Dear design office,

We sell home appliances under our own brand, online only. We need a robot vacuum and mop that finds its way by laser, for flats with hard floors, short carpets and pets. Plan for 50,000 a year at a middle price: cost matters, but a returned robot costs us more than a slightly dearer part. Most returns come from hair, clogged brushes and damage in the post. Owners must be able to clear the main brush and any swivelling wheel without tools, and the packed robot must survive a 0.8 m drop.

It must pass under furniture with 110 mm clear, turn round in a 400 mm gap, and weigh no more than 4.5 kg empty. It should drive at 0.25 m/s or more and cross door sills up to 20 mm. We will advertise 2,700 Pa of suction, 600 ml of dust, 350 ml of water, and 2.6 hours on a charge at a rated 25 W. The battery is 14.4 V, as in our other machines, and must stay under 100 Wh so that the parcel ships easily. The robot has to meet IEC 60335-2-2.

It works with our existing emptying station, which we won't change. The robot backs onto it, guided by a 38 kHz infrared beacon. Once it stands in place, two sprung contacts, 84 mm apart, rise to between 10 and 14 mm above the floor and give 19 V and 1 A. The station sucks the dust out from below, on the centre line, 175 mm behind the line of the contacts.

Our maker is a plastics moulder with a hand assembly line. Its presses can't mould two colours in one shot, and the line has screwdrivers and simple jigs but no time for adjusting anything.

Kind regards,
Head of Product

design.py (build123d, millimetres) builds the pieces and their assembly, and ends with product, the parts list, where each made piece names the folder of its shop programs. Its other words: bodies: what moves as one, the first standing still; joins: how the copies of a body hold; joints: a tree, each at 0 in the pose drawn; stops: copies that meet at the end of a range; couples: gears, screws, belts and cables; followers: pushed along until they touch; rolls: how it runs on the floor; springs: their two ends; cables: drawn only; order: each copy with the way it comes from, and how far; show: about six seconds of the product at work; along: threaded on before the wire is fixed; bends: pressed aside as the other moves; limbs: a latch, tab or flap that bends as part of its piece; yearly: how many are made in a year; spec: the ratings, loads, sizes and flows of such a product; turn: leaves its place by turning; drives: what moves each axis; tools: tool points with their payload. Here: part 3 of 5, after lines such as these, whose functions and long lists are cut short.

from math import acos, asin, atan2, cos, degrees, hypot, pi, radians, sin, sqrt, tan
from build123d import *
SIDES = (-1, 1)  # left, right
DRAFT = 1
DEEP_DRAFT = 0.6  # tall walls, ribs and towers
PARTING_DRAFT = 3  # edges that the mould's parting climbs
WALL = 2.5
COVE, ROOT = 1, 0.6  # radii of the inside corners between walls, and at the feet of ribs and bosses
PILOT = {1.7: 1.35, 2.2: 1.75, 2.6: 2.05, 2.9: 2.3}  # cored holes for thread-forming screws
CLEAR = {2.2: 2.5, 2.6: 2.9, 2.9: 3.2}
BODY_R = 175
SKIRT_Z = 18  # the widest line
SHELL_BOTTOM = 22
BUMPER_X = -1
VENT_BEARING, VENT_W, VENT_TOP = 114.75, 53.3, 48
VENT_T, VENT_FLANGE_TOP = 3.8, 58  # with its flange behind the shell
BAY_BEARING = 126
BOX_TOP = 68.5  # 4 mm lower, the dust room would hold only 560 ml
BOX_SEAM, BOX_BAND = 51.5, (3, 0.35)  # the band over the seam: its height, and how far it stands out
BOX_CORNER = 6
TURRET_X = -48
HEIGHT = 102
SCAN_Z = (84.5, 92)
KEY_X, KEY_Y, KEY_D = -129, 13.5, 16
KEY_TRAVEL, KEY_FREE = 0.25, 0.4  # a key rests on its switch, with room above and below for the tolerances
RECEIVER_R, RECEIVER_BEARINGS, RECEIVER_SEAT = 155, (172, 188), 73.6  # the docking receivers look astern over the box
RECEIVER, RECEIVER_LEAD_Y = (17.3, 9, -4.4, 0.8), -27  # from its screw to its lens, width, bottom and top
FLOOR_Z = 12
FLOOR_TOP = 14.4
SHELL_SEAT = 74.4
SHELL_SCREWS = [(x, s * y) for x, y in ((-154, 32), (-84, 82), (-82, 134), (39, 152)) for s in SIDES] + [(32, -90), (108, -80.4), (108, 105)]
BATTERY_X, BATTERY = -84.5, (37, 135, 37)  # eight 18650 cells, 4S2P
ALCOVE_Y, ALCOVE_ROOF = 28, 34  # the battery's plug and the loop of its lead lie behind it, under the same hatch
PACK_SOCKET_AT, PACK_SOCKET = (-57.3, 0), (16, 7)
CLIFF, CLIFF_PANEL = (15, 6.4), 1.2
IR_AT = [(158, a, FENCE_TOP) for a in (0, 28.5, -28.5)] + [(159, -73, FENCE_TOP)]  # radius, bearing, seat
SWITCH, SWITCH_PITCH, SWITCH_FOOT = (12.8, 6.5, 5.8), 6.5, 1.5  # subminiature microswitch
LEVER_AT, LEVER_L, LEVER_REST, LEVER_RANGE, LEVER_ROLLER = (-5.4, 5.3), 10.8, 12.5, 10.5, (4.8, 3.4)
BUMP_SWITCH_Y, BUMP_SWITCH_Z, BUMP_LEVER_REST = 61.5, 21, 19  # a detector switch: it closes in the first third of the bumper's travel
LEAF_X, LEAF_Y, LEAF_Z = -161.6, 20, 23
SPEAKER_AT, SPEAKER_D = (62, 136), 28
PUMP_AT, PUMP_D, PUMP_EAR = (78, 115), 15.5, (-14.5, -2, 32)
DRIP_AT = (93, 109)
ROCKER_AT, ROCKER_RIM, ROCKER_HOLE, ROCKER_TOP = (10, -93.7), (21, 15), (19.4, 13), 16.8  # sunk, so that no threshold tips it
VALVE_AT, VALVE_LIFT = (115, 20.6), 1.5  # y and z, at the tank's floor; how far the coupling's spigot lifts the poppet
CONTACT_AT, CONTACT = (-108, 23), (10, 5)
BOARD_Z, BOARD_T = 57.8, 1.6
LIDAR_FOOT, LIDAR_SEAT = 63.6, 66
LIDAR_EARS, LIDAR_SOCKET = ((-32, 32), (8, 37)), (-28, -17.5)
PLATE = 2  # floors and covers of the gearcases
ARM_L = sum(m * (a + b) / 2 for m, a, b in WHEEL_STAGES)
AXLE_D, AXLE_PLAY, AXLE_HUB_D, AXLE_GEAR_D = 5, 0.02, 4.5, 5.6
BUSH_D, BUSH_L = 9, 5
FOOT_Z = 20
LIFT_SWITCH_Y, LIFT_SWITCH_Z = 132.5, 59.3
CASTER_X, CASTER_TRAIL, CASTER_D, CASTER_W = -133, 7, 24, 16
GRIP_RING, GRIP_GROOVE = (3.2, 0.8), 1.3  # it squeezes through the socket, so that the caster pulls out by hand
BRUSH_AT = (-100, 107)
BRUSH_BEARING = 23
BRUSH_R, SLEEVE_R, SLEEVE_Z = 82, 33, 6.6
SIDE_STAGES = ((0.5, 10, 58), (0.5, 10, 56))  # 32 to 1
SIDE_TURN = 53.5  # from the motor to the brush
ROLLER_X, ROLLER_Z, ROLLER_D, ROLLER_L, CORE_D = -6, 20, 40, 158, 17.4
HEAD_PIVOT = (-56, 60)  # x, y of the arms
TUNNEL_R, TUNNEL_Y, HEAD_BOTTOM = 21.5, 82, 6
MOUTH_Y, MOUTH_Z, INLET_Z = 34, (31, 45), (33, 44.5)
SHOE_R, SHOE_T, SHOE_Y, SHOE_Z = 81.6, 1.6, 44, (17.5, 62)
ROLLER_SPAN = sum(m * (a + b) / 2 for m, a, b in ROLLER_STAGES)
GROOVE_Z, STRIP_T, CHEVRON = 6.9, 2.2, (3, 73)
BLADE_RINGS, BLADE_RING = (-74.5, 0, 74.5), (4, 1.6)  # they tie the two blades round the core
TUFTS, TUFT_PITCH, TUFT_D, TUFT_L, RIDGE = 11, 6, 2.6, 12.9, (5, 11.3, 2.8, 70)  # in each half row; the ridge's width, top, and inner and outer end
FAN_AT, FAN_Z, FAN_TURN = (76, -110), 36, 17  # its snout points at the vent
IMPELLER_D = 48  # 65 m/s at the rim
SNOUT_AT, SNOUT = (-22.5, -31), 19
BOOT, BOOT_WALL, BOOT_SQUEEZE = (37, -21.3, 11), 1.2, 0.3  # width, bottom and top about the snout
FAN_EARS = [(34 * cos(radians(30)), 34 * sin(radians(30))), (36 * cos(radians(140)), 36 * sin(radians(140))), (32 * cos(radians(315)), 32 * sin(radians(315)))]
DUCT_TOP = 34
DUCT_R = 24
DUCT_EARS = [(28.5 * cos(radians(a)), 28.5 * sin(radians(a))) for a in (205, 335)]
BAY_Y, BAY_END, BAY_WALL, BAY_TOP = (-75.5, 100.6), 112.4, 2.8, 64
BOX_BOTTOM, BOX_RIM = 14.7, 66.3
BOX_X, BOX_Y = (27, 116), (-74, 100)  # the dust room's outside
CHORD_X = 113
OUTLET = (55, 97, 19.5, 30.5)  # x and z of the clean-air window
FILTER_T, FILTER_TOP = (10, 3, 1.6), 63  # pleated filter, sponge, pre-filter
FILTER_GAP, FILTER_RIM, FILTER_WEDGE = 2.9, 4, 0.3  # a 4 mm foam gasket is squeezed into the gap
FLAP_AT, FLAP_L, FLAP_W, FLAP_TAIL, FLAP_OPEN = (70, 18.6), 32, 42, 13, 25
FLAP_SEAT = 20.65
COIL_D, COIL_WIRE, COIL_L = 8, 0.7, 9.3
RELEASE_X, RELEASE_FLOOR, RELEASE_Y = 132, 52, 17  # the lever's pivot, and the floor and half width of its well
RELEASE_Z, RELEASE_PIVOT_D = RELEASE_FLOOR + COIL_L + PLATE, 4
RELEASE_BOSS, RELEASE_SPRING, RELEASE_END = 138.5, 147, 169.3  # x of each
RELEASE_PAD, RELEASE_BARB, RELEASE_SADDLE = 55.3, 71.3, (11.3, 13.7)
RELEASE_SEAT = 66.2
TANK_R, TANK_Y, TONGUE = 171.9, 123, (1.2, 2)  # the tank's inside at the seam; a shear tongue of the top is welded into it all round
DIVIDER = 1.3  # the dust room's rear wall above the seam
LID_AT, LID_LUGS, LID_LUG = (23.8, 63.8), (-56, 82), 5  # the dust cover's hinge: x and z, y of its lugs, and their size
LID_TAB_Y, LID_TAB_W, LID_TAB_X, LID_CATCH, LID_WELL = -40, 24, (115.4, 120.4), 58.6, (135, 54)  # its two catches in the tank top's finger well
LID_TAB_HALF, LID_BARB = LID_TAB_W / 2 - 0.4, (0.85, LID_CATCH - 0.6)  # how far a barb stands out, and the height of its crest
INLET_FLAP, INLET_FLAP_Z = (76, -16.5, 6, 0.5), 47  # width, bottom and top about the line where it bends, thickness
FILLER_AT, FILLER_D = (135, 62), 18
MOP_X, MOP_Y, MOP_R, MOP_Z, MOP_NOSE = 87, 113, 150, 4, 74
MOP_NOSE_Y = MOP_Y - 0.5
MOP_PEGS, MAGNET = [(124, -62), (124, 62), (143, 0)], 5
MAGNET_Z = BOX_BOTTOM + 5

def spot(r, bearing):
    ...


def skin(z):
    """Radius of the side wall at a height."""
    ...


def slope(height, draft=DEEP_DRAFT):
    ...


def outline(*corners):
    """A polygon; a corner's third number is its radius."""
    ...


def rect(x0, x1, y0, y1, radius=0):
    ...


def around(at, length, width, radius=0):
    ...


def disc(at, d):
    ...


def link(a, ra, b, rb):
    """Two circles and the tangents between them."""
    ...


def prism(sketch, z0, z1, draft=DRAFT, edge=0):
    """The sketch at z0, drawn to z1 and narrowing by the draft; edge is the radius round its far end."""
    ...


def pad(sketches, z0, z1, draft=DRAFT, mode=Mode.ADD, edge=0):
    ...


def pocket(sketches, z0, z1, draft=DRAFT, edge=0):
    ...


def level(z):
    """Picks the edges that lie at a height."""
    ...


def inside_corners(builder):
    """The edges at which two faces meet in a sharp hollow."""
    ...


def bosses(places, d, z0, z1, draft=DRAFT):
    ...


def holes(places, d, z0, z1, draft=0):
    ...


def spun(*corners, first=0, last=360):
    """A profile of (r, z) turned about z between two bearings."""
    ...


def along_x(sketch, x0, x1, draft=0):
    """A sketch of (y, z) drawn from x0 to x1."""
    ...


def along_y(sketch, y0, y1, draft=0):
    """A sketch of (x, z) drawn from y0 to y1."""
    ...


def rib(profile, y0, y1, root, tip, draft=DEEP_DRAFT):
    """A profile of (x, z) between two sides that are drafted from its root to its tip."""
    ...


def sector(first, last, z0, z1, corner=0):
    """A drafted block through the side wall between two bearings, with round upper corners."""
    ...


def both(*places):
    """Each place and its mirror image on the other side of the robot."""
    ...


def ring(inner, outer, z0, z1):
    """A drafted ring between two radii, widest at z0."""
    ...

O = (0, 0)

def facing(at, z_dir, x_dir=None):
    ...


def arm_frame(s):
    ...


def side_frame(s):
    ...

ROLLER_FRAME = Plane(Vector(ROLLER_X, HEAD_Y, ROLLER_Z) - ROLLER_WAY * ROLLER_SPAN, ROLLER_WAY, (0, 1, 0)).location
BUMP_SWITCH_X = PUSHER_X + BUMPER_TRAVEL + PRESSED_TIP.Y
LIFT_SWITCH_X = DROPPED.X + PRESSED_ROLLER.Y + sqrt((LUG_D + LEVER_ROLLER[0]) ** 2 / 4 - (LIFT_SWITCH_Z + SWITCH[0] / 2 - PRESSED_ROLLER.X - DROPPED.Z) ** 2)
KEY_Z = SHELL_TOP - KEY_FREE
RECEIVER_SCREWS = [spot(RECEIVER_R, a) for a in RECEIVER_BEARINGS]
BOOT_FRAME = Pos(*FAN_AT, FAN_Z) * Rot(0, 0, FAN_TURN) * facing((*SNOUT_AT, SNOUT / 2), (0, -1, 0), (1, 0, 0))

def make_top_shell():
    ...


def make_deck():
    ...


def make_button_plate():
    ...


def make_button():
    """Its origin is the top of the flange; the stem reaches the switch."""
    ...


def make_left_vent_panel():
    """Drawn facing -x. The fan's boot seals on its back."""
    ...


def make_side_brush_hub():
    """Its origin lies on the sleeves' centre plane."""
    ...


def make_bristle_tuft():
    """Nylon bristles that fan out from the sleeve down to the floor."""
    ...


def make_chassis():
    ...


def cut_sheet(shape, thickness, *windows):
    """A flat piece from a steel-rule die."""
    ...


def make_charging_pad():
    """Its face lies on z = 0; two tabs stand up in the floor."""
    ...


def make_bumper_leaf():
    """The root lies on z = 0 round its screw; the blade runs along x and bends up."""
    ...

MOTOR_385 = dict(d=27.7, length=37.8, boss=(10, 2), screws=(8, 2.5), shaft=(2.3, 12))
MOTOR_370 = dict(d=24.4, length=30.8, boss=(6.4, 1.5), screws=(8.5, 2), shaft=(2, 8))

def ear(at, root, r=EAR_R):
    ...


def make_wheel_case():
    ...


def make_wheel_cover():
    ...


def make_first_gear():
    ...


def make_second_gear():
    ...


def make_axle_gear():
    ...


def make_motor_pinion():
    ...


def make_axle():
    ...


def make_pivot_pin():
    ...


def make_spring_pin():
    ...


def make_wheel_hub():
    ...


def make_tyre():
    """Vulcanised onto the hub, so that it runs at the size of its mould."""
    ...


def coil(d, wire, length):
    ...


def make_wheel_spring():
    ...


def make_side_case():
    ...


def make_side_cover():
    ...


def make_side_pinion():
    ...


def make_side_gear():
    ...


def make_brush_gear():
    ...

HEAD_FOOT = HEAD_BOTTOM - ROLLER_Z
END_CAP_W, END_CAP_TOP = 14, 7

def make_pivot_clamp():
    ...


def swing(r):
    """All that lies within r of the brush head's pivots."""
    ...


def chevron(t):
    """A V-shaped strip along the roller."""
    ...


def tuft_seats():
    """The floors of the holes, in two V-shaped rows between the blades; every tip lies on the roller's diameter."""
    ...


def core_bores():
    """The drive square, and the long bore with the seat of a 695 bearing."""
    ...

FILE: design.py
def make_roller_core():
    wide, top, inner, outer = RIDGE
    with BuildPart() as core:
        add(along_y(disc(O, CORE_D), -ROLLER_L / 2, ROLLER_L / 2))
        add([prism(chevron(wide) & rect(-10, 10, s * inner, s * outer), GROOVE_Z - 0.5, top).rotate(Axis.Y, a) for s in SIDES for a in (90, 270)])
        add([*core_bores(), *[prism(chevron(STRIP_T), GROOVE_Z, CORE_D, 0).rotate(Axis.Y, a) for a in (0, 180)]], mode=Mode.SUBTRACT)
        add([seat * prism(disc(O, TUFT_D), 0, 6, 0) for seat in tuft_seats()], mode=Mode.SUBTRACT)
    return core.part


def make_roller_blade():
    """Both blades and their three rings are moulded onto the core in one shot."""
    r, (wide, thick) = CORE_D / 2, BLADE_RING
    band = spun((r, -wide / 2), (r + thick, 0.3 - wide / 2), (r + thick, wide / 2 - 0.3), (r, wide / 2))
    with BuildPart() as blades:
        add([strip.rotate(Axis.Y, a) for strip in (prism(chevron(STRIP_T), GROOVE_Z, r, 0), prism(chevron(STRIP_T), r, ROLLER_D / 2 + 1)) for a in (0, 180)])
        add(along_y(disc(O, ROLLER_D), -ROLLER_L, ROLLER_L), mode=Mode.INTERSECT)
        add([facing((0, y, 0), (0, 1, 0), (1, 0, 0)) * band for y in BLADE_RINGS])
    return blades.part


def make_roller_tuft():
    """Nylon bristles, folded over a staple that the tufting machine drives into the hole."""
    r = TUFT_D / 2 + 0.02
    with BuildPart() as tuft:
        add(spun((0, 0), (r, 0), (r, 4.6), (2.2, TUFT_L - 0.9), (1.2, TUFT_L - 0.3), (0, TUFT_L)))
    return tuft.part


def make_roller_end_cap():
    """z runs from the housing's inner face along the roller."""
    seat = TUNNEL_Y - ROLLER_L / 2
    with BuildPart() as cap:
        pad(rect(-END_CAP_W / 2, END_CAP_W / 2, -END_CAP_TOP, -HEAD_FOOT), 0.3, -2.7, 0)
        bosses([O], CORE_D, 0.3, 1.9, 0)
        bosses([O], 7, 1.9, seat, 0)
        bosses([O], 5.04, seat, seat + 3, 0)
        bosses([O], 4.96, seat + 3, seat + 4.2, 10)
        holes([O], 2.6, -2.7, seat + 2.5, DRAFT)
    return cap.part


# ---- Air duct, dust box, tank and mop; only the box's rear face shows

DUCT_MOUTH = BAY_Y[0] - FAN_AT[1]


def duct_plan(r, y):
    return outline((r, y), (-r, y), (-r, -r, r - 1), (r, -r, r - 1))


def duct_room():
    return prism(duct_plan(DUCT_R - 2.25, DUCT_MOUTH + 5), FLOOR_TOP, DUCT_TOP - WALL, PARTING_DRAFT, WALL / 2)


def duct_ears():
    return [ear(p, O, 3.4) for p in DUCT_EARS]


def make_fan_duct():
    with BuildPart() as duct:
        pad(duct_plan(DUCT_R, DUCT_MOUTH), FLOOR_TOP, DUCT_TOP, DEEP_DRAFT)
        pad(duct_ears(), FOOT_Z, FOOT_Z + PLATE, 0)
        add(duct_room(), mode=Mode.SUBTRACT)
        holes([O], 30, DUCT_TOP - WALL, DUCT_TOP)
        holes(DUCT_EARS, CLEAR[2.6], FOOT_Z, FOOT_Z + PLATE)
    return duct.part


def make_fan_seal():
    return cut_sheet(disc(O, 43), 3, disc(O, 31))


def vent_back():
    """What lies behind the vent panel, and a little into it."""
    r = lambda z: skin(z) - VENT_T + BOOT_SQUEEZE
    return spun((100, -10), (r(-10), -10), (r(HEIGHT), HEIGHT), (100, HEIGHT), first=VENT_BEARING - 30, last=VENT_BEARING + 30)


def make_exhaust_boot():
    """A rubber hood from the fan's snout to the vent's slots; z runs with the air."""
    wide, low, high = BOOT
    hood = lambda less: rect(less - wide / 2, wide / 2 - less, low + less, high - less, 3 - less)
    with BuildPart() as boot:
        pad(hood(0), 0, 16, -2)
        pocket(hood(BOOT_WALL), BOOT_WALL, 16, -2)
        pad(around(O, SNOUT + 2, SNOUT + 2, 1.3), 0, -4)
        pocket(around(O, SNOUT - 1.1, SNOUT - 1.1), 0, -4, -DRAFT)  # stretched over the snout
        pocket(around(O, SNOUT - 3, SNOUT - 3), 0, BOOT_WALL, 0)
        add(BOOT_FRAME.inverse() * vent_back(), mode=Mode.INTERSECT)
    return boot.part


def inlet(more):
    return rect(-MOUTH_Y - more, MOUTH_Y + more, INLET_Z[0] - more, INLET_Z[1] + more, 3 + more)


def make_inlet_shoe():
    """Its face is curved about the brush head's pivots, so that the mouth seal stays on it as the head floats."""
    wall, front = BOX_X[0], HEAD_PIVOT[0] + SHOE_R - 12
    with BuildPart() as shoe:
        add(along_x(rect(-SHOE_Y, SHOE_Y, *SHOE_Z, 3), front, wall + 1) & swing(SHOE_R + SHOE_T))
        add([along_x(s, front, wall + 1, DEEP_DRAFT) for s in (inlet(2.6), *[rect(y - 0.8, y + 0.8, INLET_Z[0] - 2, SHOE_Z[1] - 2) for y in (-41, 41)])])
        add(swing(SHOE_R), mode=Mode.SUBTRACT)
        fillet(inside_corners(shoe), ROOT)
        pocket(rect(wall, 200, -200, 200), BOX_RIM, BOX_BOTTOM, DEEP_DRAFT)
        add(along_x(inlet(1.1), wall, wall + 2))
        add(along_x(inlet(0.1), front, wall + 2, DEEP_DRAFT), mode=Mode.SUBTRACT)
    return shoe.part


def make_inlet_flap():
    """Thin rubber that hangs over the inlet by its taped upper edge; suction swings it in, and it falls shut on the dirt."""
    wide, low, high, thick = INLET_FLAP
    return cut_sheet(rect(-wide / 2, wide / 2, low, high, 2), thick)

def lid_bores(d, start, end):
    """Along the dust cover's hinge, outward from the middle of each lug."""
    return [along_y(disc(LID_AT, d), y + s * start, y + s * end) for s, y in zip(SIDES, LID_LUGS)]


def box_bores():
    """Dirt inlet, water valve, clean-air window and hinge pins."""
    return [along_x(inlet(1.15), BOX_X[0] - 1, BOX_X[0] + 2.6), along_x(disc(VALVE_AT, 7), CHORD_X - 1, BOX_X[1] + 0.7 + COVE), along_y(rect(*OUTLET, 2), BOX_Y[0] - 1, BOX_Y[0] + 2.7),
            *lid_bores(2.05, -LID_LUG / 2 - 0.2, LID_LUG / 2 + 0.3)]


PORT_EDGE = FLAP_AT[0] - (FLAP_AT[1] - BOX_BOTTOM - 1.5 - 1 / cos(radians(FLAP_OPEN))) / tan(radians(FLAP_OPEN))  # the open flap lies on it
PORT = (FLAP_AT[0] - FLAP_L + 4, FLAP_AT[0] - 6, 4 - FLAP_W / 2, FLAP_W / 2 - 4)
BOX_FLOOR = BOX_BOTTOM + PLATE
WING_INSIDE = [(skin(z) - 1.8, z) for z in (BOX_SEAM, SKIRT_Z)]  # of the rear wall, where it runs on beyond the tank
NOTCH_X = CHORD_X - 0.7  # in the dust room's rear corners
FILTER_BACK = BOX_Y[0] + 2 + slope(BOX_RIM - BOX_FLOOR) + FILTER_GAP + sum(FILTER_T) + FILTER_WEDGE


def make_dust_box():
    """The dust room in front, the lower half of the tank behind it."""
    (x0, x1), (y0, y1), (hinge, hinge_z) = BOX_X, BOX_Y, FLAP_AT
    behind = lambda x, x_end, half, z: prism(rect(x, x_end, -half, half), BOX_RIM, z, DEEP_DRAFT)
    with BuildPart() as box:
        add(spun((0, BOX_BOTTOM), (BODY_R - 4.5, BOX_BOTTOM), (BODY_R, SKIRT_Z), (skin(BOX_SEAM), BOX_SEAM), (0, BOX_SEAM)) & behind(CHORD_X, 200, 150, BOX_BOTTOM - 1))
        add(spun(*WING_INSIDE, (BODY_R, SKIRT_Z), (skin(BOX_SEAM), BOX_SEAM), first=120, last=240) & sector(BAY_BEARING + 0.15, 359.85 - BAY_BEARING, SHELL_BOTTOM - 5, BOX_TOP))
        pad(outline((x0, y0, 4), (x1 - 0.5, y0), (x1 - 0.5, y1), (x0, y1, 4)), BOX_RIM, BOX_BOTTOM, DEEP_DRAFT)
        # the two rooms and all in them
        pocket(rect(CHORD_X + DIVIDER, 200, -150, 150), BOX_RIM, BOX_SEAM, DEEP_DRAFT, DIVIDER / 4)
        pocket([rect(NOTCH_X, 200, -150, y0 + 1.2), rect(NOTCH_X, 200, y1 - 1.2, 150)], BOX_RIM, BOX_SEAM, PARTING_DRAFT)
        fillet(inside_corners(box).filter_by(lambda e: e.length > 30 and abs(e.center().Y) < y1 and e.center().Z < BOX_SEAM - 5), COVE)
        add(spun((0, BOX_FLOOR), (168.6, BOX_FLOOR, 2 * COVE), (171.6, 19, 2 * COVE), (TANK_R, BOX_SEAM), (0, BOX_SEAM)) & prism(rect(x1, 200, -TANK_Y, TANK_Y), BOX_RIM, BOX_FLOOR, DEEP_DRAFT, COVE), mode=Mode.SUBTRACT)
        pad([rect(LID_AT[0] - LID_LUG / 2, x0 + 1, y - LID_LUG / 2, y + LID_LUG / 2) for y in LID_LUGS], BOX_RIM, BOX_RIM - LID_LUG)
        pocket(rect(x0 + 2, CHORD_X, y0 + 2, y1 - 2, 2), BOX_RIM, BOX_FLOOR, DEEP_DRAFT, COVE)
        pad([rect(x, x + 4.6, FILTER_BACK, FILTER_BACK + 2.2) for x in (x0 + 1.2, CHORD_X - 3.8)], BOX_FLOOR, FILTER_TOP - 1, DEEP_DRAFT)
        bosses(MOP_PEGS, 11.6, BOX_FLOOR, MAGNET_Z + 1.8)
        fillet(inside_corners(box).filter_by(level(BOX_FLOOR)).filter_by(GeomType.CIRCLE), ROOT)
        bosses(MOP_PEGS, 8.8, MAGNET_Z + 1.8, MAGNET_Z + MAGNET + 1.8)
        holes(MOP_PEGS, 8.3, BOX_BOTTOM, MAGNET_Z)
        holes(MOP_PEGS, MAGNET + 0.1, MAGNET_Z, MAGNET_Z + MAGNET)
        # the emptying port
        half, spring_top = FLAP_W / 2, hinge_z + 1 + COIL_L
        pad(rect(PORT_EDGE - 2, hinge + 20, -half - 9, half + 9, 2), BOX_FLOOR, BOX_FLOOR + 1.5)
        pad([rect(hinge - FLAP_L - 4.8, hinge + 4.2, -half - 3, half + 3, 3), rect(hinge - 3.7, hinge + 3.7, -half - 7, half + 7, 1)], BOX_FLOOR, FLAP_SEAT + PLATE)
        pad(rect(hinge - 4, hinge + FLAP_TAIL + 3.8, -9.4, 9.4, 3), BOX_FLOOR, spring_top + PLATE)
        pocket(rect(hinge - FLAP_L - 2.8, hinge + 2.2, -half - 1, half + 1, 1), BOX_BOTTOM, FLAP_SEAT, edge=ROOT)
        pocket(rect(hinge - 2, hinge + FLAP_TAIL + 1.8, -7.4, 7.4, 1), BOX_BOTTOM, spring_top, edge=ROOT)
        bosses([(hinge + 8, 0)], 4, spring_top, spring_top - 3, 5)
        pocket(rect(hinge - 1.75, hinge + 1.75, -half - 5, half + 5), BOX_BOTTOM, hinge_z + 1.65)
        pocket(rect(PORT_EDGE - 0.1, hinge + 18.1, -half - 7.1, half + 7.1), BOX_BOTTOM, BOX_BOTTOM + 1.5, 0)
        pocket(rect(*PORT, 2), FLAP_SEAT, FLAP_SEAT + PLATE, 0)
        add(box_bores(), mode=Mode.SUBTRACT)
    return box.part


def dust_room(inset):
    return rect(BOX_X[0] + 2 + inset, CHORD_X - inset, BOX_Y[0] + 2 + inset, BOX_Y[1] - 2 - inset, max(2 - inset, 1))


def make_cover_gasket():
    """3 wide, squeezed to 2.1 between the cover's skirt and the box."""
    return cut_sheet(dust_room(-0.9), 3, dust_room(2.1))


def make_dust_cover():
    """Hinged in front; two catches on its rear tab let go at a pull of about 10 N."""
    (x0, x1), (y0, y1), (hinge, hinge_z) = BOX_X, BOX_Y, LID_AT
    r, half, z = LID_LUG / 2, LID_TAB_HALF, LID_CATCH
    knuckle = outline((hinge - r, BOX_RIM), (hinge - r + 0.1, hinge_z - r, r - 0.2), (hinge + r - 0.1, hinge_z - r, r - 0.2), (hinge + r, BOX_RIM))
    catch = lambda s: outline(*[(LID_TAB_Y + s * (half + u), v) for u, v in ((-1.3, BOX_RIM), (-1, z - 2.6), (0, z - 2.6), (LID_BARB[0], z - 1), LID_BARB, (0.1, z + 0.15), (0, BOX_RIM))][::s])
    with BuildPart() as cover:
        pad([outline((x0, y0, 4), (CHORD_X + 1.4, y0), (CHORD_X + 1.4, y1), (x0, y1, 4)), rect(CHORD_X, LID_TAB_X[1], LID_TAB_Y - half, LID_TAB_Y + half)], BOX_RIM, BOX_TOP, 0)
        for s, y in zip(SIDES, LID_LUGS):
            sides = y + s * (r + 0.3), y + s * (r + LID_LUG)
            pad(rect(hinge - r, x0 + 1, *sides), BOX_RIM, BOX_TOP, 0)
            add(rib(knuckle, *sides, BOX_RIM, hinge_z - r))
            add(along_x(catch(s), CHORD_X, 125) & prism(rect(*LID_TAB_X, -100, 100), BOX_RIM, z - 3, PARTING_DRAFT))
        add(knuckle_bores(), mode=Mode.SUBTRACT)
        pad(dust_room(2.1), BOX_RIM, BOX_RIM - 3, 0)
        pocket(dust_room(3.6), BOX_RIM - 3, BOX_RIM)
        pad(around(((x0 + 2 + CHORD_X) / 2, y0 + 2 + FILTER_GAP + FILTER_T[0] / 2), CHORD_X - x0 - 8, 1.6), BOX_RIM, BOX_RIM - 3)  # keeps the filter down
    return cover.part


def knuckle_bores():
    return lid_bores(2.15, LID_LUG / 2, 1.5 * LID_LUG + 0.3)


def tank_plan(less):
    """The inside of the tank at the seam."""
    less_flat = less + slope(BOX_RIM - BOX_SEAM)
    return disc(O, 2 * (TANK_R - less)) & rect(BOX_X[1] + less_flat, 200, less_flat - TANK_Y, TANK_Y - less_flat)


def tank_room():
    """The hollow under the tank's top."""
    low, less = BOX_SEAM - TONGUE[1], TONGUE[0] + slope(BOX_RIM - BOX_SEAM)
    return prism(disc(O, 2 * (TANK_R - TONGUE[0])), low, BOX_RIM, DEEP_DRAFT, COVE) & prism(rect(BOX_X[1] + less, 200, less - TANK_Y, TANK_Y - less), low, BOX_RIM, DEEP_DRAFT, COVE)


def catch_groove():
    half = LID_TAB_W / 2 + 0.8
    return along_x(rect(LID_TAB_Y - half, LID_TAB_Y + half, LID_WELL[1], LID_CATCH, 0.5), CHORD_X, LID_TAB_X[1] + 1.2, DEEP_DRAFT)


def make_tank_top():
    """Its walls close on one level all round, where the tongue is welded into the box."""
    wall = lambda z: skin(z) - 2
    well = lambda more: rect(RELEASE_X - 4.5 - more, 200, -RELEASE_Y - more, RELEASE_Y + more, 1 + more)
    finger_well = lambda x, more: rect(x, LID_WELL[0] + more, LID_TAB_Y - LID_TAB_W / 2 - more, LID_TAB_Y + LID_TAB_W / 2 + more, 1)
    trunnion, sill = RELEASE_PIVOT_D / 2 + 0.15, TANK_R - TONGUE[0]
    band = [(skin(BOX_SEAM + rise) + out, BOX_SEAM + rise) for rise, out in ((0, -0.5), (0.6, BOX_BAND[1]), (BOX_BAND[0] - 0.4, BOX_BAND[1]), (BOX_BAND[0], 0))]
    with BuildPart() as top:
        add(spun((0, BOX_SEAM), (wall(BOX_SEAM) + 0.5, BOX_SEAM), (wall(BOX_TOP) + 0.5, BOX_TOP), (0, BOX_TOP)) & prism(rect(CHORD_X + DIVIDER + 0.5, 200, -150, 150), BOX_SEAM, BOX_TOP, DEEP_DRAFT))
        add(spun((wall(BOX_RIM) - slope(BOX_TOP - BOX_SEAM), BOX_SEAM), *band, (skin(BOX_TOP), BOX_TOP, 0.6), (wall(BOX_RIM), BOX_TOP), first=120, last=240) &
            sector(BAY_BEARING + 0.15, 359.85 - BAY_BEARING, SHELL_BOTTOM - 5, BOX_TOP + 0.01, BOX_CORNER))
        # the tongue, the room, the two wells and the filler
        pad(tank_plan(0), BOX_SEAM, BOX_SEAM - TONGUE[1], DEEP_DRAFT)
        add(tank_room(), mode=Mode.SUBTRACT)
        add(prism(well(PLATE), BOX_RIM, RELEASE_FLOOR - PLATE, DEEP_DRAFT) & prism(disc(O, 2 * sill + 0.6), BOX_RIM, 0, 0))
        add(prism(well(0), BOX_TOP, RELEASE_FLOOR, DEEP_DRAFT, ROOT) - ring(sill - 0.3, 180, RELEASE_FLOOR, RELEASE_FLOOR + 1.7), mode=Mode.SUBTRACT)
        pad([rect(RELEASE_X - 5, RELEASE_X + 4.4, s * RELEASE_SADDLE[0], s * RELEASE_SADDLE[1]) for s in SIDES], RELEASE_FLOOR, BOX_TOP - PLATE, DEEP_DRAFT)
        add(along_y(link((RELEASE_X, RELEASE_Z + 0.15), trunnion, (RELEASE_X, BOX_TOP), trunnion + 0.1), -RELEASE_Y + 1, RELEASE_Y - 1), mode=Mode.SUBTRACT)
        bosses([(RELEASE_BOSS, 0)], 5.4, RELEASE_FLOOR, RELEASE_SEAT - 1.6, DEEP_DRAFT)
        holes([(RELEASE_BOSS, 0)], PILOT[2.6], RELEASE_FLOOR + 4, RELEASE_SEAT)
        bosses([(RELEASE_SPRING, 0)], 4, RELEASE_FLOOR, RELEASE_FLOOR + 2, 10)
        nail = (FILLER_AT[0], FILLER_AT[1] - FILLER_D)
        pad(link(FILLER_AT, FILLER_D / 2 + 5, nail, 8), BOX_RIM, BOX_RIM - 2)
        pocket(link(FILLER_AT, FILLER_D / 2 + 3, nail, 6), BOX_TOP, BOX_TOP - 2, edge=ROOT - 0.1)
        holes([FILLER_AT], FILLER_D, BOX_RIM - 2.4, BOX_TOP)
        pad(finger_well(BOX_X[1] - 0.4, 2.6), BOX_RIM, LID_WELL[1] - PLATE, DEEP_DRAFT)
        fillet(inside_corners(top).filter_by(level(BOX_RIM)), COVE)
        pocket(finger_well(CHORD_X, 0), BOX_TOP, LID_WELL[1], DEEP_DRAFT, ROOT)
        add(catch_groove(), mode=Mode.SUBTRACT)
    return top.part


def make_tank_cap():
    r = FILLER_D / 2
    with BuildPart() as cap:
        add(spun((0, 0), (r - 1.8, 0), (r - 1.6, -4.5), (r - 0.4, -4.5), (r + 0.6, -3.2), (r + 0.35, -2.3), (r + 0.35, 0), (r + 2.4, 0), (r + 2.4, 1.7, 0.6), (0, 1.7)))
        pad(link((0, -r), 3.5, (0, -r - 6), 3.5), 0, 1.7, 0)  # pull tab
        holes([O], 1.3, 0, 1.7)  # lets air in as the pump draws
    return cap.part


def make_release_button():
    """A lever: a finger presses its pad, which draws the two barbs from behind the shell's edge, and hooks behind its lip to pull. A pull on the box alone holds it shut."""
    x, z, end, low, half = RELEASE_X, RELEASE_Z, RELEASE_END, RELEASE_PAD, RELEASE_Y - 0.6
    knee, edge = RELEASE_SPRING + 5, BOX_TOP + 0.4
    face = end - slope(RELEASE_BARB - edge, 7)
    step = outline((knee, z), (knee + 0.2, low), (end, low), (end - 0.1, low + 4.3, 0.6), (end - 1.7, low + 4.3, 0.6), (end - 1.8, low + 1.8), (knee + 2.2, low + 1.8), (knee + 2, z))
    cheek = outline((knee, z), (knee + 0.2, low), (end, low), (end + slope(z - low, PARTING_DRAFT), z), (end, edge), (face, RELEASE_BARB), (face - 1.1, RELEASE_BARB))
    with BuildPart() as button:
        pad(rect(x, knee + 1, -RELEASE_SADDLE[0] + 0.3, RELEASE_SADDLE[0] - 0.3), z, z - PLATE, 0)
        add([along_y(disc((x, z), RELEASE_PIVOT_D), -RELEASE_SADDLE[1] - 0.5, RELEASE_SADDLE[1] + 0.5), rib(step, 1.6 - half, half - 1.6, z, low)])
        add([rib(cheek, s * (half - 2.3), s * half, z, tip) for s in SIDES for tip in (low, RELEASE_BARB)])
        pad([rect(x, knee + 1, s * (RELEASE_SADDLE[0] - 2.3), s * (RELEASE_SADDLE[0] - 0.3)) for s in SIDES], z - PLATE, z - PLATE - 2.5)  # ribs under the arm
        holes([(RELEASE_BOSS, 0)], 6.2, z - PLATE, z)
        bosses([(RELEASE_SPRING, 0)], 4, z - PLATE, z - PLATE - 1.4, 10)
    return button.part


def make_release_cover():
    """It shuts the lever's saddles, and its rib stops the lever going up."""
    under, (inner, outer) = BOX_TOP - PLATE, RELEASE_SADDLE
    with BuildPart() as cover:
        pad(rect(RELEASE_X - 4.2, RELEASE_SPRING + 2.5, 0.3 - RELEASE_Y, RELEASE_Y - 0.3, 1), under, BOX_TOP, 0)
        pad([rect(RELEASE_X - 1.9, RELEASE_X + 1.9, s * inner, s * outer) for s in SIDES], under, RELEASE_Z + RELEASE_PIVOT_D / 2 + 0.2)
        pad(around((RELEASE_SPRING, 0), 1.6, 2 * inner - 2), under, RELEASE_Z)
        bosses([(RELEASE_BOSS, 0)], 8.2, under, RELEASE_SEAT - 1.6)
        holes([(RELEASE_BOSS, 0)], 5.4, BOX_TOP, RELEASE_SEAT)
        holes([(RELEASE_BOSS, 0)], CLEAR[2.6], RELEASE_Z, BOX_TOP)
    return cover.part


def make_box_spring():
    return coil(COIL_D, COIL_WIRE, COIL_L)


def make_flap():
    """Its origin is the hinge; a spring on the tail keeps it shut."""
    with BuildPart() as flap:
        pad([outline((-FLAP_L, -FLAP_W / 2, 2), (0, -FLAP_W / 2), (0, FLAP_W / 2), (-FLAP_L, FLAP_W / 2, 2)), rect(-3, FLAP_TAIL, -6, 6, 2)], -1, 1, 0)
        add(along_y(disc(O, 3), -FLAP_W / 2 - 4.6, FLAP_W / 2 + 4.6))
        bosses([(8, 0)], 4, 1, 2.4, 10)
    return flap.part


def make_flap_seal():
    x0, x1, y0, y1 = PORT
    return cut_sheet(rect(x0 - 3.5, x1 + 3.5, y0 - 3.5, y1 + 3.5, 2), 1.5, rect(*PORT, 2))


def make_port_cover():
    hinge, half = FLAP_AT[0], FLAP_W / 2
    with BuildPart() as cover:
        pad(rect(PORT_EDGE, hinge + 18, -half - 7, half + 7), BOX_BOTTOM, BOX_BOTTOM + 1.5, 0)
        pad([rect(hinge - 1.5, hinge + 1.5, s * (half + 1.4), s * (half + 4.7)) for s in SIDES], BOX_BOTTOM + 1.5, FLAP_AT[1] - 1.55, 0)
    return cover.part


def make_box_gasket():
    w, h = OUTLET[1] - OUTLET[0], OUTLET[3] - OUTLET[2]
    return cut_sheet(around(O, w + 6, h + 6, 2), 3, around(O, w, h, 2))


FILTER_SIZE = (CHORD_X - BOX_X[0] - 3.4, FILTER_TOP - BOX_FLOOR)


def make_filter_gasket():
    """Its y points down; the lower bar is narrower, for the clean-air window."""
    w, h = FILTER_SIZE
    return cut_sheet(around(O, w, h, 1), 4, rect(FILTER_RIM - w / 2, w / 2 - FILTER_RIM, FILTER_RIM - h / 2, h / 2 - 3.4, 1))


def make_pre_filter():
    """A tray for the sponge; two wedges on its back press the filter onto the gasket, and a finger hooks under its tab to draw it."""
    (w, h), t = FILTER_SIZE, FILTER_T[2]
    wedge = outline((1 - h / 2, t), (h / 2 - 1, t), (h / 2 - 1, t + FILTER_WEDGE), (1 - h / 2, t + FILTER_WEDGE + 2 * slope(h - 2)))
    with BuildPart() as grid:
        pad(around(O, w, h, 1), 0, t, 0)
        pad(around(O, w, h, 1), 0, -FILTER_T[1], 0)
        pocket(around(O, w - 3, h - 3), 0, -FILTER_T[1], 0)
        add([along_x(wedge, s * (w / 2 - 2.5), s * (w / 2 - 1)) for s in SIDES])
        pad(rect(-15, 15, 0.8 - h / 2, 2.8 - h / 2, 0.5), t, t + 12)
        with BuildSketch():
            with GridLocations(3, h / 2 - 2, 24, 2):
                Rectangle(1.6, h / 2 - 5)
        extrude(amount=t, mode=Mode.SUBTRACT)
    return grid.part


def make_sponge():
    return cut_sheet(around(O, FILTER_SIZE[0] - 3, FILTER_SIZE[1] - 3, 1), FILTER_T[1])


def mop_outline(less=0):
    with BuildSketch() as sketch:
        Circle(MOP_R - less)
        add(rect(MOP_X + less, 200, less - MOP_Y, MOP_Y - less), mode=Mode.INTERSECT)
    return sketch.sketch


def make_mop_plate():
    """One gutter leads the water to the middle, and a second spreads it to a row of holes. A 30 degree nose rides over thresholds ahead of the cloth."""
    top, x, rim = MOP_Z + 1.8, DRIP_AT[0], MOP_Z + 5
    nose = outline((MOP_NOSE, rim), (MOP_NOSE + 0.1, rim - 1.4), (MOP_X - 1.6, 1.2), (MOP_X - 0.2, 1.2), (MOP_X - 0.1, MOP_Z), (MOP_X + 1, MOP_Z), (MOP_X + 1, top + 0.6), (MOP_X - 3.6, MOP_Z + 0.4, COVE), (MOP_NOSE + 1.3, rim))
    web = outline((MOP_NOSE + 1, rim), (MOP_X - 3.6, MOP_Z), (MOP_X + 1, MOP_Z + 1), (MOP_X + 1, rim))
    dams = [rect(x + 4, x + 5.4, 4, 120), rect(x + 4, x + 5.4, -120, -4), rect(MOP_X + 0.7, x + 5.4, -5.4, -4), rect(x + 10.6, x + 12, -120, 120)]
    with BuildPart() as plate:
        pad(mop_outline(), rim, MOP_Z)
        pocket(mop_outline(1.5), rim, top, edge=COVE)
        add([rib(nose, -MOP_NOSE_Y, MOP_NOSE_Y, rim, 0, PARTING_DRAFT), *[rib(web, y - 0.75, y + 0.75, MOP_Z, rim) for y in range(-105, 106, 35)]])
        add([prism(dam, top, MOP_Z + 4.5) & prism(mop_outline(0.7), top, rim, 0) for dam in dams])
        bosses(MOP_PEGS, 8.3, top, MAGNET_Z)
        holes(MOP_PEGS, MAGNET + 0.1, MAGNET_Z, MAGNET_Z - MAGNET)
        holes(MOP_PEGS, 4.8, MOP_Z, MAGNET_Z - MAGNET - 1.8, DRAFT)
        holes([(x + 8, y) for y in range(-90, 91, 36)], 1.5, MOP_Z, top)
    return plate.part


def make_mop_cloth():
    """Microfibre, as thick as it is when pressed on the floor."""
    return cut_sheet(mop_outline(), MOP_Z)


# ---- Bought parts

def tapping_screw(d, length):
    with BuildPart() as screw:
        add(spun((0, -length), (0.1 * d, -length), (d / 2, 0.8 * d - length), (d / 2, 0), (0.95 * d, 0), (0.95 * d, 0.48 * d), (0.63 * d, 0.83 * d), (0, 0.83 * d)))
        pocket([around(O, d, 0.22 * d), around(O, 0.22 * d, d)], 0.83 * d, 0.3 * d, 0)
    return screw.part


def pan_screw(d, length):
    with BuildPart() as screw:
        add(spun((0, -length), (0.38 * d, -length), (d / 2, 0.12 * d - length), (d / 2, 0), (d, 0), (d, 0.36 * d), (0.6 * d, 0.82 * d), (0, 0.82 * d)))
        pocket([around(O, d, 0.22 * d), around(O, 0.22 * d, d)], 0.82 * d, 0.3 * d, 0)
    return screw.part


def dowel(d, length):
    with BuildPart() as pin:
        bosses([O], d, 0, length, 0)
        chamfer(pin.edges().filter_by(GeomType.CIRCLE), d / 10)
    return pin.part


def sleeve(bore, d, length):
    with BuildPart() as bush:
        bosses([O], d, 0, length, 0)
        holes([O], bore, 0, length)
    return bush.part


def bearing_rings(bore, d, width):
    split = bore + 0.32 * (d - bore)
    return sleeve(bore, split, width), sleeve(split + 0.1, d, width)


def make_grip_ring():
    with BuildPart() as o_ring:
        Torus(sum(GRIP_RING) / 2, GRIP_RING[1] / 2)
    return o_ring.part


def make_magnet():
    with BuildPart() as magnet:
        bosses([O], MAGNET, 0, MAGNET, 0)
        chamfer(magnet.edges().filter_by(GeomType.CIRCLE), 0.2)
    return magnet.part


def barbs(length, wide, seat, end):
    """The two sprung wedges of a part that snaps into a cut-out of this length."""
    return [along_y(outline(*[(s * x, z) for x, z in ((length / 2 - 0.5, seat), (length / 2 + 0.45, seat), (length / 2 - 0.3, end), (length / 2 - 0.5, end))][::s if end > seat else -s]), -wide / 2, wide / 2) for s in SIDES]


def dc_motor(d, length, boss, screws, shaft):
    """Its face lies on z = 0 and the can behind it; the screws lie along y."""
    with BuildPart() as motor:
        add(spun((0, -length - 2), (4, -length - 2), (4, -length), (d / 2 - 0.5, -length), (d / 2 - 0.5, 5 - length), (d / 2, 5 - length), (d / 2, 0, 0.9), (boss[0] / 2, 0), (boss[0] / 2, boss[1]), (0, boss[1])))
        pad([around(p, 2.6, 0.4) for p in both((0, d * 0.33))], -length, -length - 4, 0)
        holes([O], shaft[0] + 0.04, -length - 2, boss[1])
        holes(both((0, screws[0])), screws[1], -3.6, 0)
    return motor.part


def motor_shaft(length, shaft, **_):
    with BuildPart() as rod:
        bosses([O], shaft[0], -length - 2, shaft[1], 0)
        chamfer(rod.edges().group_by(Axis.Z)[-1], 0.2)
    return rod.part


ENCODER_Z = -MOTOR_385["length"] - 2


def make_encoder_board():
    with BuildPart() as board:
        bosses([O], 26, ENCODER_Z, ENCODER_Z - 1.2, 0)
        holes([O], 4, ENCODER_Z, ENCODER_Z - 1.2)
        pocket([around(p, 2.6, 0.4) for p in both((0, MOTOR_385["d"] * 0.33))], ENCODER_Z, ENCODER_Z - 1.2, 0)
        pad([Rot(0, 0, a) * rect(7.6, 9.1, -2, 2) for a in (-45, 45)], ENCODER_Z - 1.2, ENCODER_Z - 4.4, 0)  # Hall sensors
        pad(rect(-12, -8, -5, 5), ENCODER_Z - 1.2, ENCODER_Z - 5.6, 0)  # socket
    return board.part


def make_wheel_motor_shaft():
    with BuildPart() as rod:
        add(motor_shaft(MOTOR_385["length"] + 4.6, MOTOR_385["shaft"]))
        bosses([O], 13, ENCODER_Z - 2, ENCODER_Z - 4.6, 0)  # magnet disc
    return rod.part


def make_fan_case():
    """A volute with its inlet below, the motor on its back and a square snout."""
    def volute(less):
        left, right, mouth = SNOUT_AT[0] - SNOUT / 2 + less, SNOUT_AT[0] + SNOUT / 2 - less, SNOUT_AT[1] - less
        on = lambda r, a: ((r - less) * cos(radians(a)), (r - less) * sin(radians(a)))
        with BuildSketch() as sketch:
            with BuildLine():
                ThreePointArc(on(26.4, 240), on(27.2, 315), on(28.5, 30))
                ThreePointArc(on(28.5, 30), on(30.1, 105), on(32, 180))
                Polyline(on(32, 180), (left, mouth), (right, mouth), (right, -25), on(26.4, 240))
            make_face()
        return Rot(0, 0, FAN_TURN) * sketch.sketch
    with BuildPart() as case:
        pad([link(p, 4, O, 5) for p in FAN_EARS], 0, 1.4, 0)
        pad(volute(0), 0, SNOUT, 0)
        pocket(volute(1.5), 1.5, 17.5, 0)
        add(spun((0, 19), (17, 19), (16, 24, 1.5), (0, 24)))
        holes([O], 30, 0, 1.5)
        holes([O], 3.1, 17.5, 23)
        holes(FAN_EARS, 5.6, 0, 1.4)
    return case.part


def make_fan_driver():
    with BuildPart() as board:
        pad(around(O, 34, 30, 6), 24, 25.2, 0)
        pad([rect(-4, 4, -4, 4), rect(7, 12, -9, -3), rect(7, 12, 3, 9)], 25.2, 26.4, 0)
        pad(rect(-16, -11, -5, 5), 25.2, 30, 0)  # socket
    return board.part


def make_impeller():
    r = IMPELLER_D / 2
    with BuildPart() as impeller:
        add(spun((0, 11), (3, 11), (7, 15.5), (r, 15.5), (r, 16.7), (1.5, 16.7), (1.5, 22.8), (0, 22.8)))
        add(spun((14, 2.2), (15, 2.2), (r, 6), (r, 7), (14, 3.2)))
        with BuildSketch(Plane.XY.offset(6.2)):
            with PolarLocations(0, 9):
                add(outline((11, 0), (16, -4), (20.9, -10.9), (21.5, -10.3), (16.7, -3.4), (11.6, 0.7)))
        extrude(amount=9.5)
    return impeller.part


def make_fan_mount():
    with BuildPart() as mount:
        add(spun((1.8, -2), (3.6, -2), (3.6, 0), (2.8, 0), (2.8, 1.4), (3.6, 1.4), (3.6, 3.4), (1.8, 3.4)))
    return mount.part


LIDAR_MOTOR, BELT_Z, BELT_R, BELT_D = (0, -51), 69.5, (28, 5.5), 1.5


def make_lidar_base():
    ears, (x, y) = both(*LIDAR_EARS), LIDAR_SOCKET
    with BuildPart() as base:
        pad([link(O, 34, LIDAR_MOTOR, 14), *[link(p, 3.6, O, 10) for p in ears]], LIDAR_FOOT, LIDAR_SEAT, 0)
        bosses([O], 26, LIDAR_FOOT, LIDAR_SEAT - 9, 0)  # bearing and power coils
        pad(rect(x, x + 6, y - 4.5, y + 4.5), LIDAR_FOOT, LIDAR_SEAT - 6, 0)  # socket
        holes([O], 16.1, LIDAR_SEAT - 7, LIDAR_SEAT)
        holes([LIDAR_MOTOR], 6.2, LIDAR_FOOT, LIDAR_SEAT)
        holes(ears, CLEAR[2.6], LIDAR_FOOT, LIDAR_SEAT)
    return base.part


def pulley_rim(r):
    return [(r + 0.6, BELT_Z - 2), (r + 0.6, BELT_Z - 1.3), (r - BELT_D / 2, BELT_Z - 0.6), (r - BELT_D / 2, BELT_Z + 0.6), (r + 0.6, BELT_Z + 1.3), (r + 0.6, BELT_Z + 2)]


def make_lidar_head():
    """Laser and lens look toward -x."""
    eye = sum(SCAN_Z) / 2
    with BuildPart() as head:
        add(spun((0, LIDAR_SEAT - 6.9), (8, LIDAR_SEAT - 6.9), (8, BELT_Z - 2), *pulley_rim(BELT_R[0]), (34, BELT_Z + 3), (34, HEIGHT - 5, 2), (0, HEIGHT - 5)))
        add([along_x(disc((y, eye), d), -36, -25) for y, d in ((0, 13), (17, 7))], mode=Mode.SUBTRACT)
        add([along_x(disc((y, eye), d), -25, -28) for y, d in ((0, 9), (17, 4))])
    return head.part


def make_lidar_motor():
    top = LIDAR_FOOT
    with BuildPart() as motor:
        add(spun((0, top - 12.3), (12.2, top - 12.3), (12.2, top, 0.8), (3, top), (3, top + 1.2), (1.03, top + 1.2), (1.03, top - 6), (0, top - 6)))
    return motor.part


def make_lidar_pulley():
    with BuildPart() as pulley:
        add(spun((0, LIDAR_SEAT - 8.3), (1, LIDAR_SEAT - 8.3), (1, BELT_Z - 2), *pulley_rim(BELT_R[1]), (0, BELT_Z + 2)))
    return pulley.part


def make_lidar_belt():
    path = link(O, BELT_R[0], LIDAR_MOTOR, BELT_R[1]).wire().moved(Pos(0, 0, BELT_Z))
    with BuildPart() as belt:
        with BuildSketch(Plane(path @ 0, z_dir=path % 0)):
            Circle(BELT_D / 2)
        sweep(path=path)
    return belt.part


def make_battery():
    w, l, h = BATTERY
    with BuildPart() as pack:
        add(along_y(rect(-w / 2, w / 2, 0, h, 9), -l / 2, l / 2))
        chamfer(pack.faces().filter_by(Axis.Y).edges(), 1)
    return pack.part


def make_cliff_sensor():
    with BuildPart() as sensor:
        pad(around(O, CLIFF[0] - 0.1, CLIFF[1] - 0.1), FLOOR_Z - FLOOR_TOP, 0, 0)
        add(barbs(CLIFF[0], 3, -CLIFF_PANEL, FLOOR_Z - FLOOR_TOP))
        pad(around(O, CLIFF[0] + 1.4, CLIFF[1] + 1, 0.6), 0, 7, 0)
        pad(around(O, 7, 3.6), 7, 11, 0)  # socket
        holes([(-3.8, 0), (3.8, 0)], 4, FLOOR_Z - FLOOR_TOP, -1)
    return sensor.part


def make_infrared_sensor():
    """Emitter and receiver look toward -x."""
    with BuildPart() as sensor:
        pad(around(O, 7, 15, 0.6), 0, 8, 0)
        add([along_x(disc((s * 4.4, 4), 4.4), -3.5, -5, 20) for s in SIDES])
        holes([O], CLEAR[2.2], 0, 8)
        pocket(around(O, 1.4, 6), 0, 1.4, 0)
    return sensor.part


def make_dock_receiver():
    """It hangs by its ear from z = 0, and its dark lens looks toward -x."""
    reach, wide, low, high = RECEIVER
    with BuildPart() as receiver:
        add(along_x(rect(-wide / 2, wide / 2, low, high, 0.6), -4.2, -reach))
        pad(rect(-5, 3, -3, 3, 1.5), 0, -PLATE, 0)
        holes([O], CLEAR[2.2], 0, -PLATE)
    return receiver.part


SWITCH_TABS, SWITCH_MID = (-5.08, 0, 5.08), SWITCH[2] / 2


def make_microswitch():
    """It lies on z = 0 with its lever toward +y; the origin is between its holes."""
    length, high, thick = SWITCH
    with BuildPart() as case:
        pad(rect(-length / 2, length / 2, -SWITCH_FOOT, high - SWITCH_FOOT), 0, thick, 0)
        pad([rect(x - 0.25, x + 0.25, -5, -SWITCH_FOOT) for x in SWITCH_TABS], SWITCH_MID - 0.6, SWITCH_MID + 0.6, 0)
        holes([(s * SWITCH_PITCH / 2, 0) for s in SIDES], 2, 0, thick)
        pocket(rect(-2.75, -0.25, 2.2, high), SWITCH_MID - 0.85, SWITCH_MID + 0.85, 0)
        holes([LEVER_AT], 1.3, SWITCH_MID - 1.7, SWITCH_MID + 1.7)
    return case.part


def switch_lever(rest, roller=None):
    """A microswitch's roller lever presses a plunger; a detector switch's plain one wipes its contacts."""
    place = Pos(*LEVER_AT) * Rot(0, 0, rest)
    with BuildPart() as lever:
        pad([place * disc(O, 1.2), place * rect(0, LEVER_L, -0.15, 0.15)], SWITCH_MID - 1.6, SWITCH_MID + 1.6, 0)
        if roller:
            add(along_y(disc((-1.5, SWITCH_MID), 1.6), 4, 6.1))
            pad(place * rect(LEVER_L - 1, LEVER_L + 1, -0.15, roller[1] + 0.75), SWITCH_MID - 1.6, SWITCH_MID + 1.6, 0)
            pad(place * disc((LEVER_L, roller[1]), roller[0]), SWITCH_MID - 1.3, SWITCH_MID + 1.3, 0)
    return lever.part


def make_key_switch():
    with BuildPart() as body:
        pad(around(O, 6, 6), 0, 3.5, 0)
        pad([around(p, 9, 0.7) for p in both((0, 2.25))], 0, 0.3, 0)
        holes([O], 3.7, 2.2, 3.5)
    return body.part


def make_key_plunger():
    with BuildPart() as plunger:
        bosses([O], 3.5, 2.2 + KEY_TRAVEL, 5, 0)
    return plunger.part


ROCKER_TABS = (0, 7)


def make_power_switch():
    """Its rim lies under z = 0."""
    with BuildPart() as case:
        pad(around(O, *ROCKER_RIM, 1), 0, -2, 0)
        pad(around(O, 18.9, 12.7), 0, 12.5, 0)
        add(barbs(ROCKER_HOLE[0], 5.7, ROCKER_TOP - FLOOR_TOP, 8))
        pad([around((x, 0), 0.8, 4.8) for x in ROCKER_TABS], 12.5, 20, 0)
        pocket(around(O, 16.9, 11.3), -2, 4.6, 0)
        add(along_y(disc((0, -1), 1.3), -6.1, 6.1), mode=Mode.SUBTRACT)
    return case.part


def make_power_rocker():
    with BuildPart() as rocker:
        add(along_y(outline((-7.5, 2.2), (-8, -2.3), (0, -2.3), (7.2, -4.9), (8.1, -2.6), (8, -0.4)), -5.5, 5.5))
        add(along_y(disc((0, -1), 1.2), -6.05, 6.05))
    return rocker.part


def make_speaker():
    r = SPEAKER_D / 2
    with BuildPart() as speaker:
        add(spun((0, 1.2), (4.5, 2), (r - 2, 0.7), (r - 2, 0), (r, 0), (r, 1.1), (r - 3, 3.1), (6.7, 3.1), (6.7, 5), (0, 5)))
    return speaker.part


def make_pump():
    with BuildPart() as pump:
        bosses([O], PUMP_D, 0, 36, 0)
        pad(link(O, 5, PUMP_EAR[:2], 3.2), PUMP_EAR[2] - FLOOR_TOP, PUMP_EAR[2] - FLOOR_TOP + PLATE, 0)
        bosses(both((0, 3.6)), 3, 36, 42, 0)
        holes([PUMP_EAR[:2]], CLEAR[2.6], 0, 36)
    return pump.part


SPIGOT = 4.5


def make_water_coupling():
    """z runs from the wall's outer face into the chassis; the spigot enters the tank's valve."""
    with BuildPart() as coupling:
        add(spun((0.7, -SPIGOT), (0.95, -SPIGOT), (1.3, 1 - SPIGOT), (1.3, -0.5), (5, -0.5), (5, 0), (3.95, 0), (3.95, 4), (1.4, 4), (1.4, 7), (1.75, 7), (1.2, 9), (0.7, 9)))
    return coupling.part

POPPET_Z = BAY_END - 0.05 + SPIGOT - CHORD_X - slope(BOX_RIM - VALVE_AT[1])  # the spigot's tip, from the valve's flange
VALVE_SEAT = 3.6


def make_tank_valve():
    """Its flange lies under z = 0, outside the tank. The mouth seals round the spigot; water enters by the cage's two windows."""
    with BuildPart() as valve:
        add(spun((1.33, 0.3), (1.9, -0.5), (4.8, -0.5), (4.8, 0), (3.46, 0), (3.46, 3), (3.1, 3.4), (3.1, 9.6), (0.85, 9.6), (0.85, 8.6), (2.4, 8.6), (2.4, VALVE_SEAT), (1.33, VALVE_SEAT)))
        pocket(around(O, 8, 2.4), VALVE_SEAT, 7.6, 0)
    return valve.part


def make_valve_poppet():
    """As the spigot holds it open, by a flat stem that leaves the bore free; its spring shuts it when the box is drawn."""
    head = VALVE_SEAT + VALVE_LIFT
    with BuildPart() as poppet:
        add(spun((0, head), (1.9, head), (1.9, head + 1), (0.8, head + 1), (0.8, 10.6), (0, 10.6)))
        pad(around(O, 2.2, 0.6), POPPET_Z, head, 0)
    return poppet.part


def make_box_contacts():
    with BuildPart() as block:
        pad(around(O, CONTACT[0] - 0.1, CONTACT[1] - 0.1), 0, 6, 0)
        pad(around(O, CONTACT[0] + 2, CONTACT[1] + 2), 0, -0.5, 0)
        add(barbs(CONTACT[0], 3, BAY_WALL - 0.05, 6))
        bosses([(-2.5, 0), (2.5, 0)], 1.8, 0, -0.79, 0)  # sprung pins, as the box presses them in by 1
    return block.part


def make_pack_socket():
    """Its flange lies under z = 0."""
    long, wide = PACK_SOCKET
    with BuildPart() as socket:
        pad(around(O, long + 2, wide + 2), 0, -1, 0)
        pad(around(O, long - 0.1, wide - 0.1), 0, 7, 0)
        add(barbs(long, 3, WALL, 7))
        pocket(around(O, 13.2, 4.2), -1, 4, 0)
    return socket.part


def make_pack_plug():
    with BuildPart() as housing:
        pad(around(O, 13.24, 4.24), 4, -3.5, 0)
        pad(around(O, 14.8, 5.7), -3.5, -4.5, 0)
    return housing.part


def make_contact_strip():
    return cut_sheet(around(O, 12, 6, 1), 0.3)


def make_pleated_filter():
    w, h = FILTER_SIZE
    t = FILTER_T[0]
    pleats = [((w - 2 * FILTER_RIM + 1) * (k / 30 - 0.5), 1 + (t - 2.6) * (k % 2)) for k in range(31)]
    with BuildPart() as element:
        pad(around(O, w, h, 1), 0, t, 0)
        pocket(around(O, w - 2 * FILTER_RIM, h - 2 * FILTER_RIM), 0, t, 0)
        add(along_y(outline(*pleats, *[(x, z + 0.8) for x, z in pleats[::-1]]), 2 - h / 2, h / 2 - 2))
    return element.part


# ---- Places; of each pair the left one comes first

def over(places, z):
    return [Pos(x, y, z) for x, y in places]


def under(places, z):
    return [Pos(x, y, z) * Rot(180, 0, 0) for x, y in places]


def within(frames, places, z=0):
    return [frame * Pos(x, y, z) for frame in frames for x, y in places]


def side_train(x, ratio, z=0):
    """A gear of the side drives, turned as the brushes stand."""
    return [side_frame(s) * Pos(x, 0, z) * Rot(0, 0, s * (SIDE_TURN + BRUSH_BEARING) * ratio) for s in SIDES]


def ratio(stage):
    return -stage[2] / stage[1]


ARMS, SIDE_DRIVES = [arm_frame(s) for s in SIDES], [side_frame(s) for s in SIDES]
AXLES = within(ARMS, [(ARM_L, 0)])
SIDE_RATIO = ratio(SIDE_STAGES[0]) * ratio(SIDE_STAGES[1])
BRUSHES = [Pos(BRUSH_AT[0], s * BRUSH_AT[1], SLEEVE_Z) * Rot(0, 0, 180 - s * BRUSH_BEARING) for s in SIDES]
HEAD, BUMPER, TURRET, CASTER, FAN = Pos(ROLLER_X, 0, ROLLER_Z), Pos(BUMPER_X, 0), Pos(TURRET_X, 0), Pos(CASTER_X, 0), Pos(*FAN_AT, FAN_Z)
END_CAP = facing((ROLLER_X, -TUNNEL_Y, ROLLER_Z), (0, 1, 0), (1, 0, 0))
END_BEARING, DRIVE_BEARING = END_CAP * Pos(0, 0, TUNNEL_Y - ROLLER_L / 2), ROLLER_FRAME * Pos(ROLLER_SPAN, 0, PLATE - 5)
LEAVES = [facing((LEAF_X, s * LEAF_Y, LEAF_Z), (-1, 0, 0), (0, s, 0)) for s in SIDES]
BUMP_SEATS = [facing((BUMP_SWITCH_X, s * BUMP_SWITCH_Y, BUMP_SWITCH_Z + (1 - s) * SWITCH_MID), (0, 0, s), (0, s, 0)) for s in SIDES]
LIFT_SEATS = [facing((LIFT_SWITCH_X, s * LIFT_SWITCH_Y - SWITCH_MID, LIFT_SWITCH_Z + SWITCH[0] / 2), (0, 1, 0), (0, 0, -1)) for s in SIDES]
PACK_SEAT, ROCKER = Pos(*PACK_SOCKET_AT, ALCOVE_ROOF) * Rot(0, 0, 90), Pos(*ROCKER_AT, FLOOR_TOP)
IR_SEATS = [Pos(*spot(r, a), z) * Rot(0, 0, a) for r, a, z in IR_AT]
KEYS, BOARD_TOP = both((KEY_X, KEY_Y)), BOARD_Z + BOARD_T
BOX_FACE = Pos(CHORD_X, 0, BOX_RIM) * Rot(0, -DEEP_DRAFT, 0)
BOX_SIDE = Pos(0, BOX_Y[0], BOX_RIM) * Rot(DEEP_DRAFT, 0, 0)
FILTER = BOX_SIDE * facing(((BOX_X[0] + 2 + CHORD_X) / 2, 2 + FILTER_GAP, (BOX_FLOOR + FILTER_TOP) / 2 - BOX_RIM), (0, 1, 0), (1, 0, 0))
VALVE = BOX_FACE * facing((0, VALVE_AT[0], VALVE_AT[1] - BOX_RIM), (1, 0, 0), (0, 0, 1))
INLET_HINGE = Pos(BOX_X[0] + 2 - CHORD_X, 0) * BOX_FACE * facing((0, 0, INLET_FLAP_Z - BOX_RIM), (1, 0, 0), (0, 1, 0))
BOX_SPRINGS = [(RELEASE_SPRING, 0, RELEASE_FLOOR), (FLAP_AT[0] + 8, 0, FLAP_AT[1] + 1)]
RECEIVERS = [Pos(*p, RECEIVER_SEAT) * Rot(0, 0, a) for p, a in zip(RECEIVER_SCREWS, RECEIVER_BEARINGS)]


if __name__ == "__main__":
    screw_17x9, screw_22x6, screw_22x13, screw_29x9, screw_29x22 = (tapping_screw(*size) for size in ((1.7, 9.5), (2.2, 6.5), (2.2, 13), (2.9, 9.5), (2.9, 22)))
    screw_26x6, screw_26x8, screw_26x13, screw_26x20 = (tapping_screw(2.6, length) for length in (6.5, 8, 13, 20))
    screw_m2, screw_m25, gear_pin, hinge_pin = pan_screw(2, 4), pan_screw(2.5, 5), dowel(2, 16), dowel(2, 10)
    button, key_switch, key_plunger = make_button(), make_key_switch(), make_key_plunger()
    switch, plain_lever, roller_lever = make_microswitch(), switch_lever(BUMP_LEVER_REST), switch_lever(LEVER_REST, LEVER_ROLLER)
    leaf, charging_pad, magnet, fan_sleeve = make_bumper_leaf(), make_charging_pad(), make_magnet(), sleeve(2.8, 3.6, 5.4)
    cliff_sensor, infrared_sensor, dock_receiver, fan_mount, box_spring = make_cliff_sensor(), make_infrared_sensor(), make_dock_receiver(), make_fan_mount(), make_box_spring()
    wheel_case, wheel_cover, wheel_spring, pivot_pin, spring_pin = make_wheel_case(), make_wheel_cover(), make_wheel_spring(), make_pivot_pin(), make_spring_pin()
    wheel_motor, wheel_shaft, encoder = dc_motor(**MOTOR_385), make_wheel_motor_shaft(), make_encoder_board()
    motor_pinion, first_gear, second_gear, axle_gear = make_motor_pinion(), make_first_gear(), make_second_gear(), make_axle_gear()
    axle, wheel_hub, tyre, bush = make_axle(), make_wheel_hub(), make_tyre(), sleeve(AXLE_D, BUSH_D, BUSH_L)
    side_case, side_cover, side_motor, side_shaft = make_side_case(), make_side_cover(), dc_motor(**MOTOR_370), motor_shaft(**MOTOR_370)
    side_pinion, side_gear, brush_gear = make_side_pinion(), make_side_gear(), make_brush_gear()
    brush_hub, tuft, roller_tuft, pivot_clamp = make_side_brush_hub(), make_bristle_tuft(), make_roller_tuft(), make_pivot_clamp()
    (end_inner, end_outer), (drive_inner, drive_outer) = bearing_rings(5, 13, 4), bearing_rings(12, 21, 5)
    assembly = Compound(children=[
        Pos() * make_chassis(),  # Chassis-1
        Pos() * make_top_shell(),  # Top shell-1
        *[place * screw_29x9 for place in over(SHELL_SCREWS, SHELL_SEAT + WALL)],  # Shell screw
        Pos() * make_deck(),  # Deck-1
        Pos() * make_button_plate(),  # Button plate-1
        *[place * button for place in over(KEYS, KEY_Z)],  # Button
        Rot(0, 0, VENT_BEARING) * make_left_vent_panel(),  # Left vent panel-1
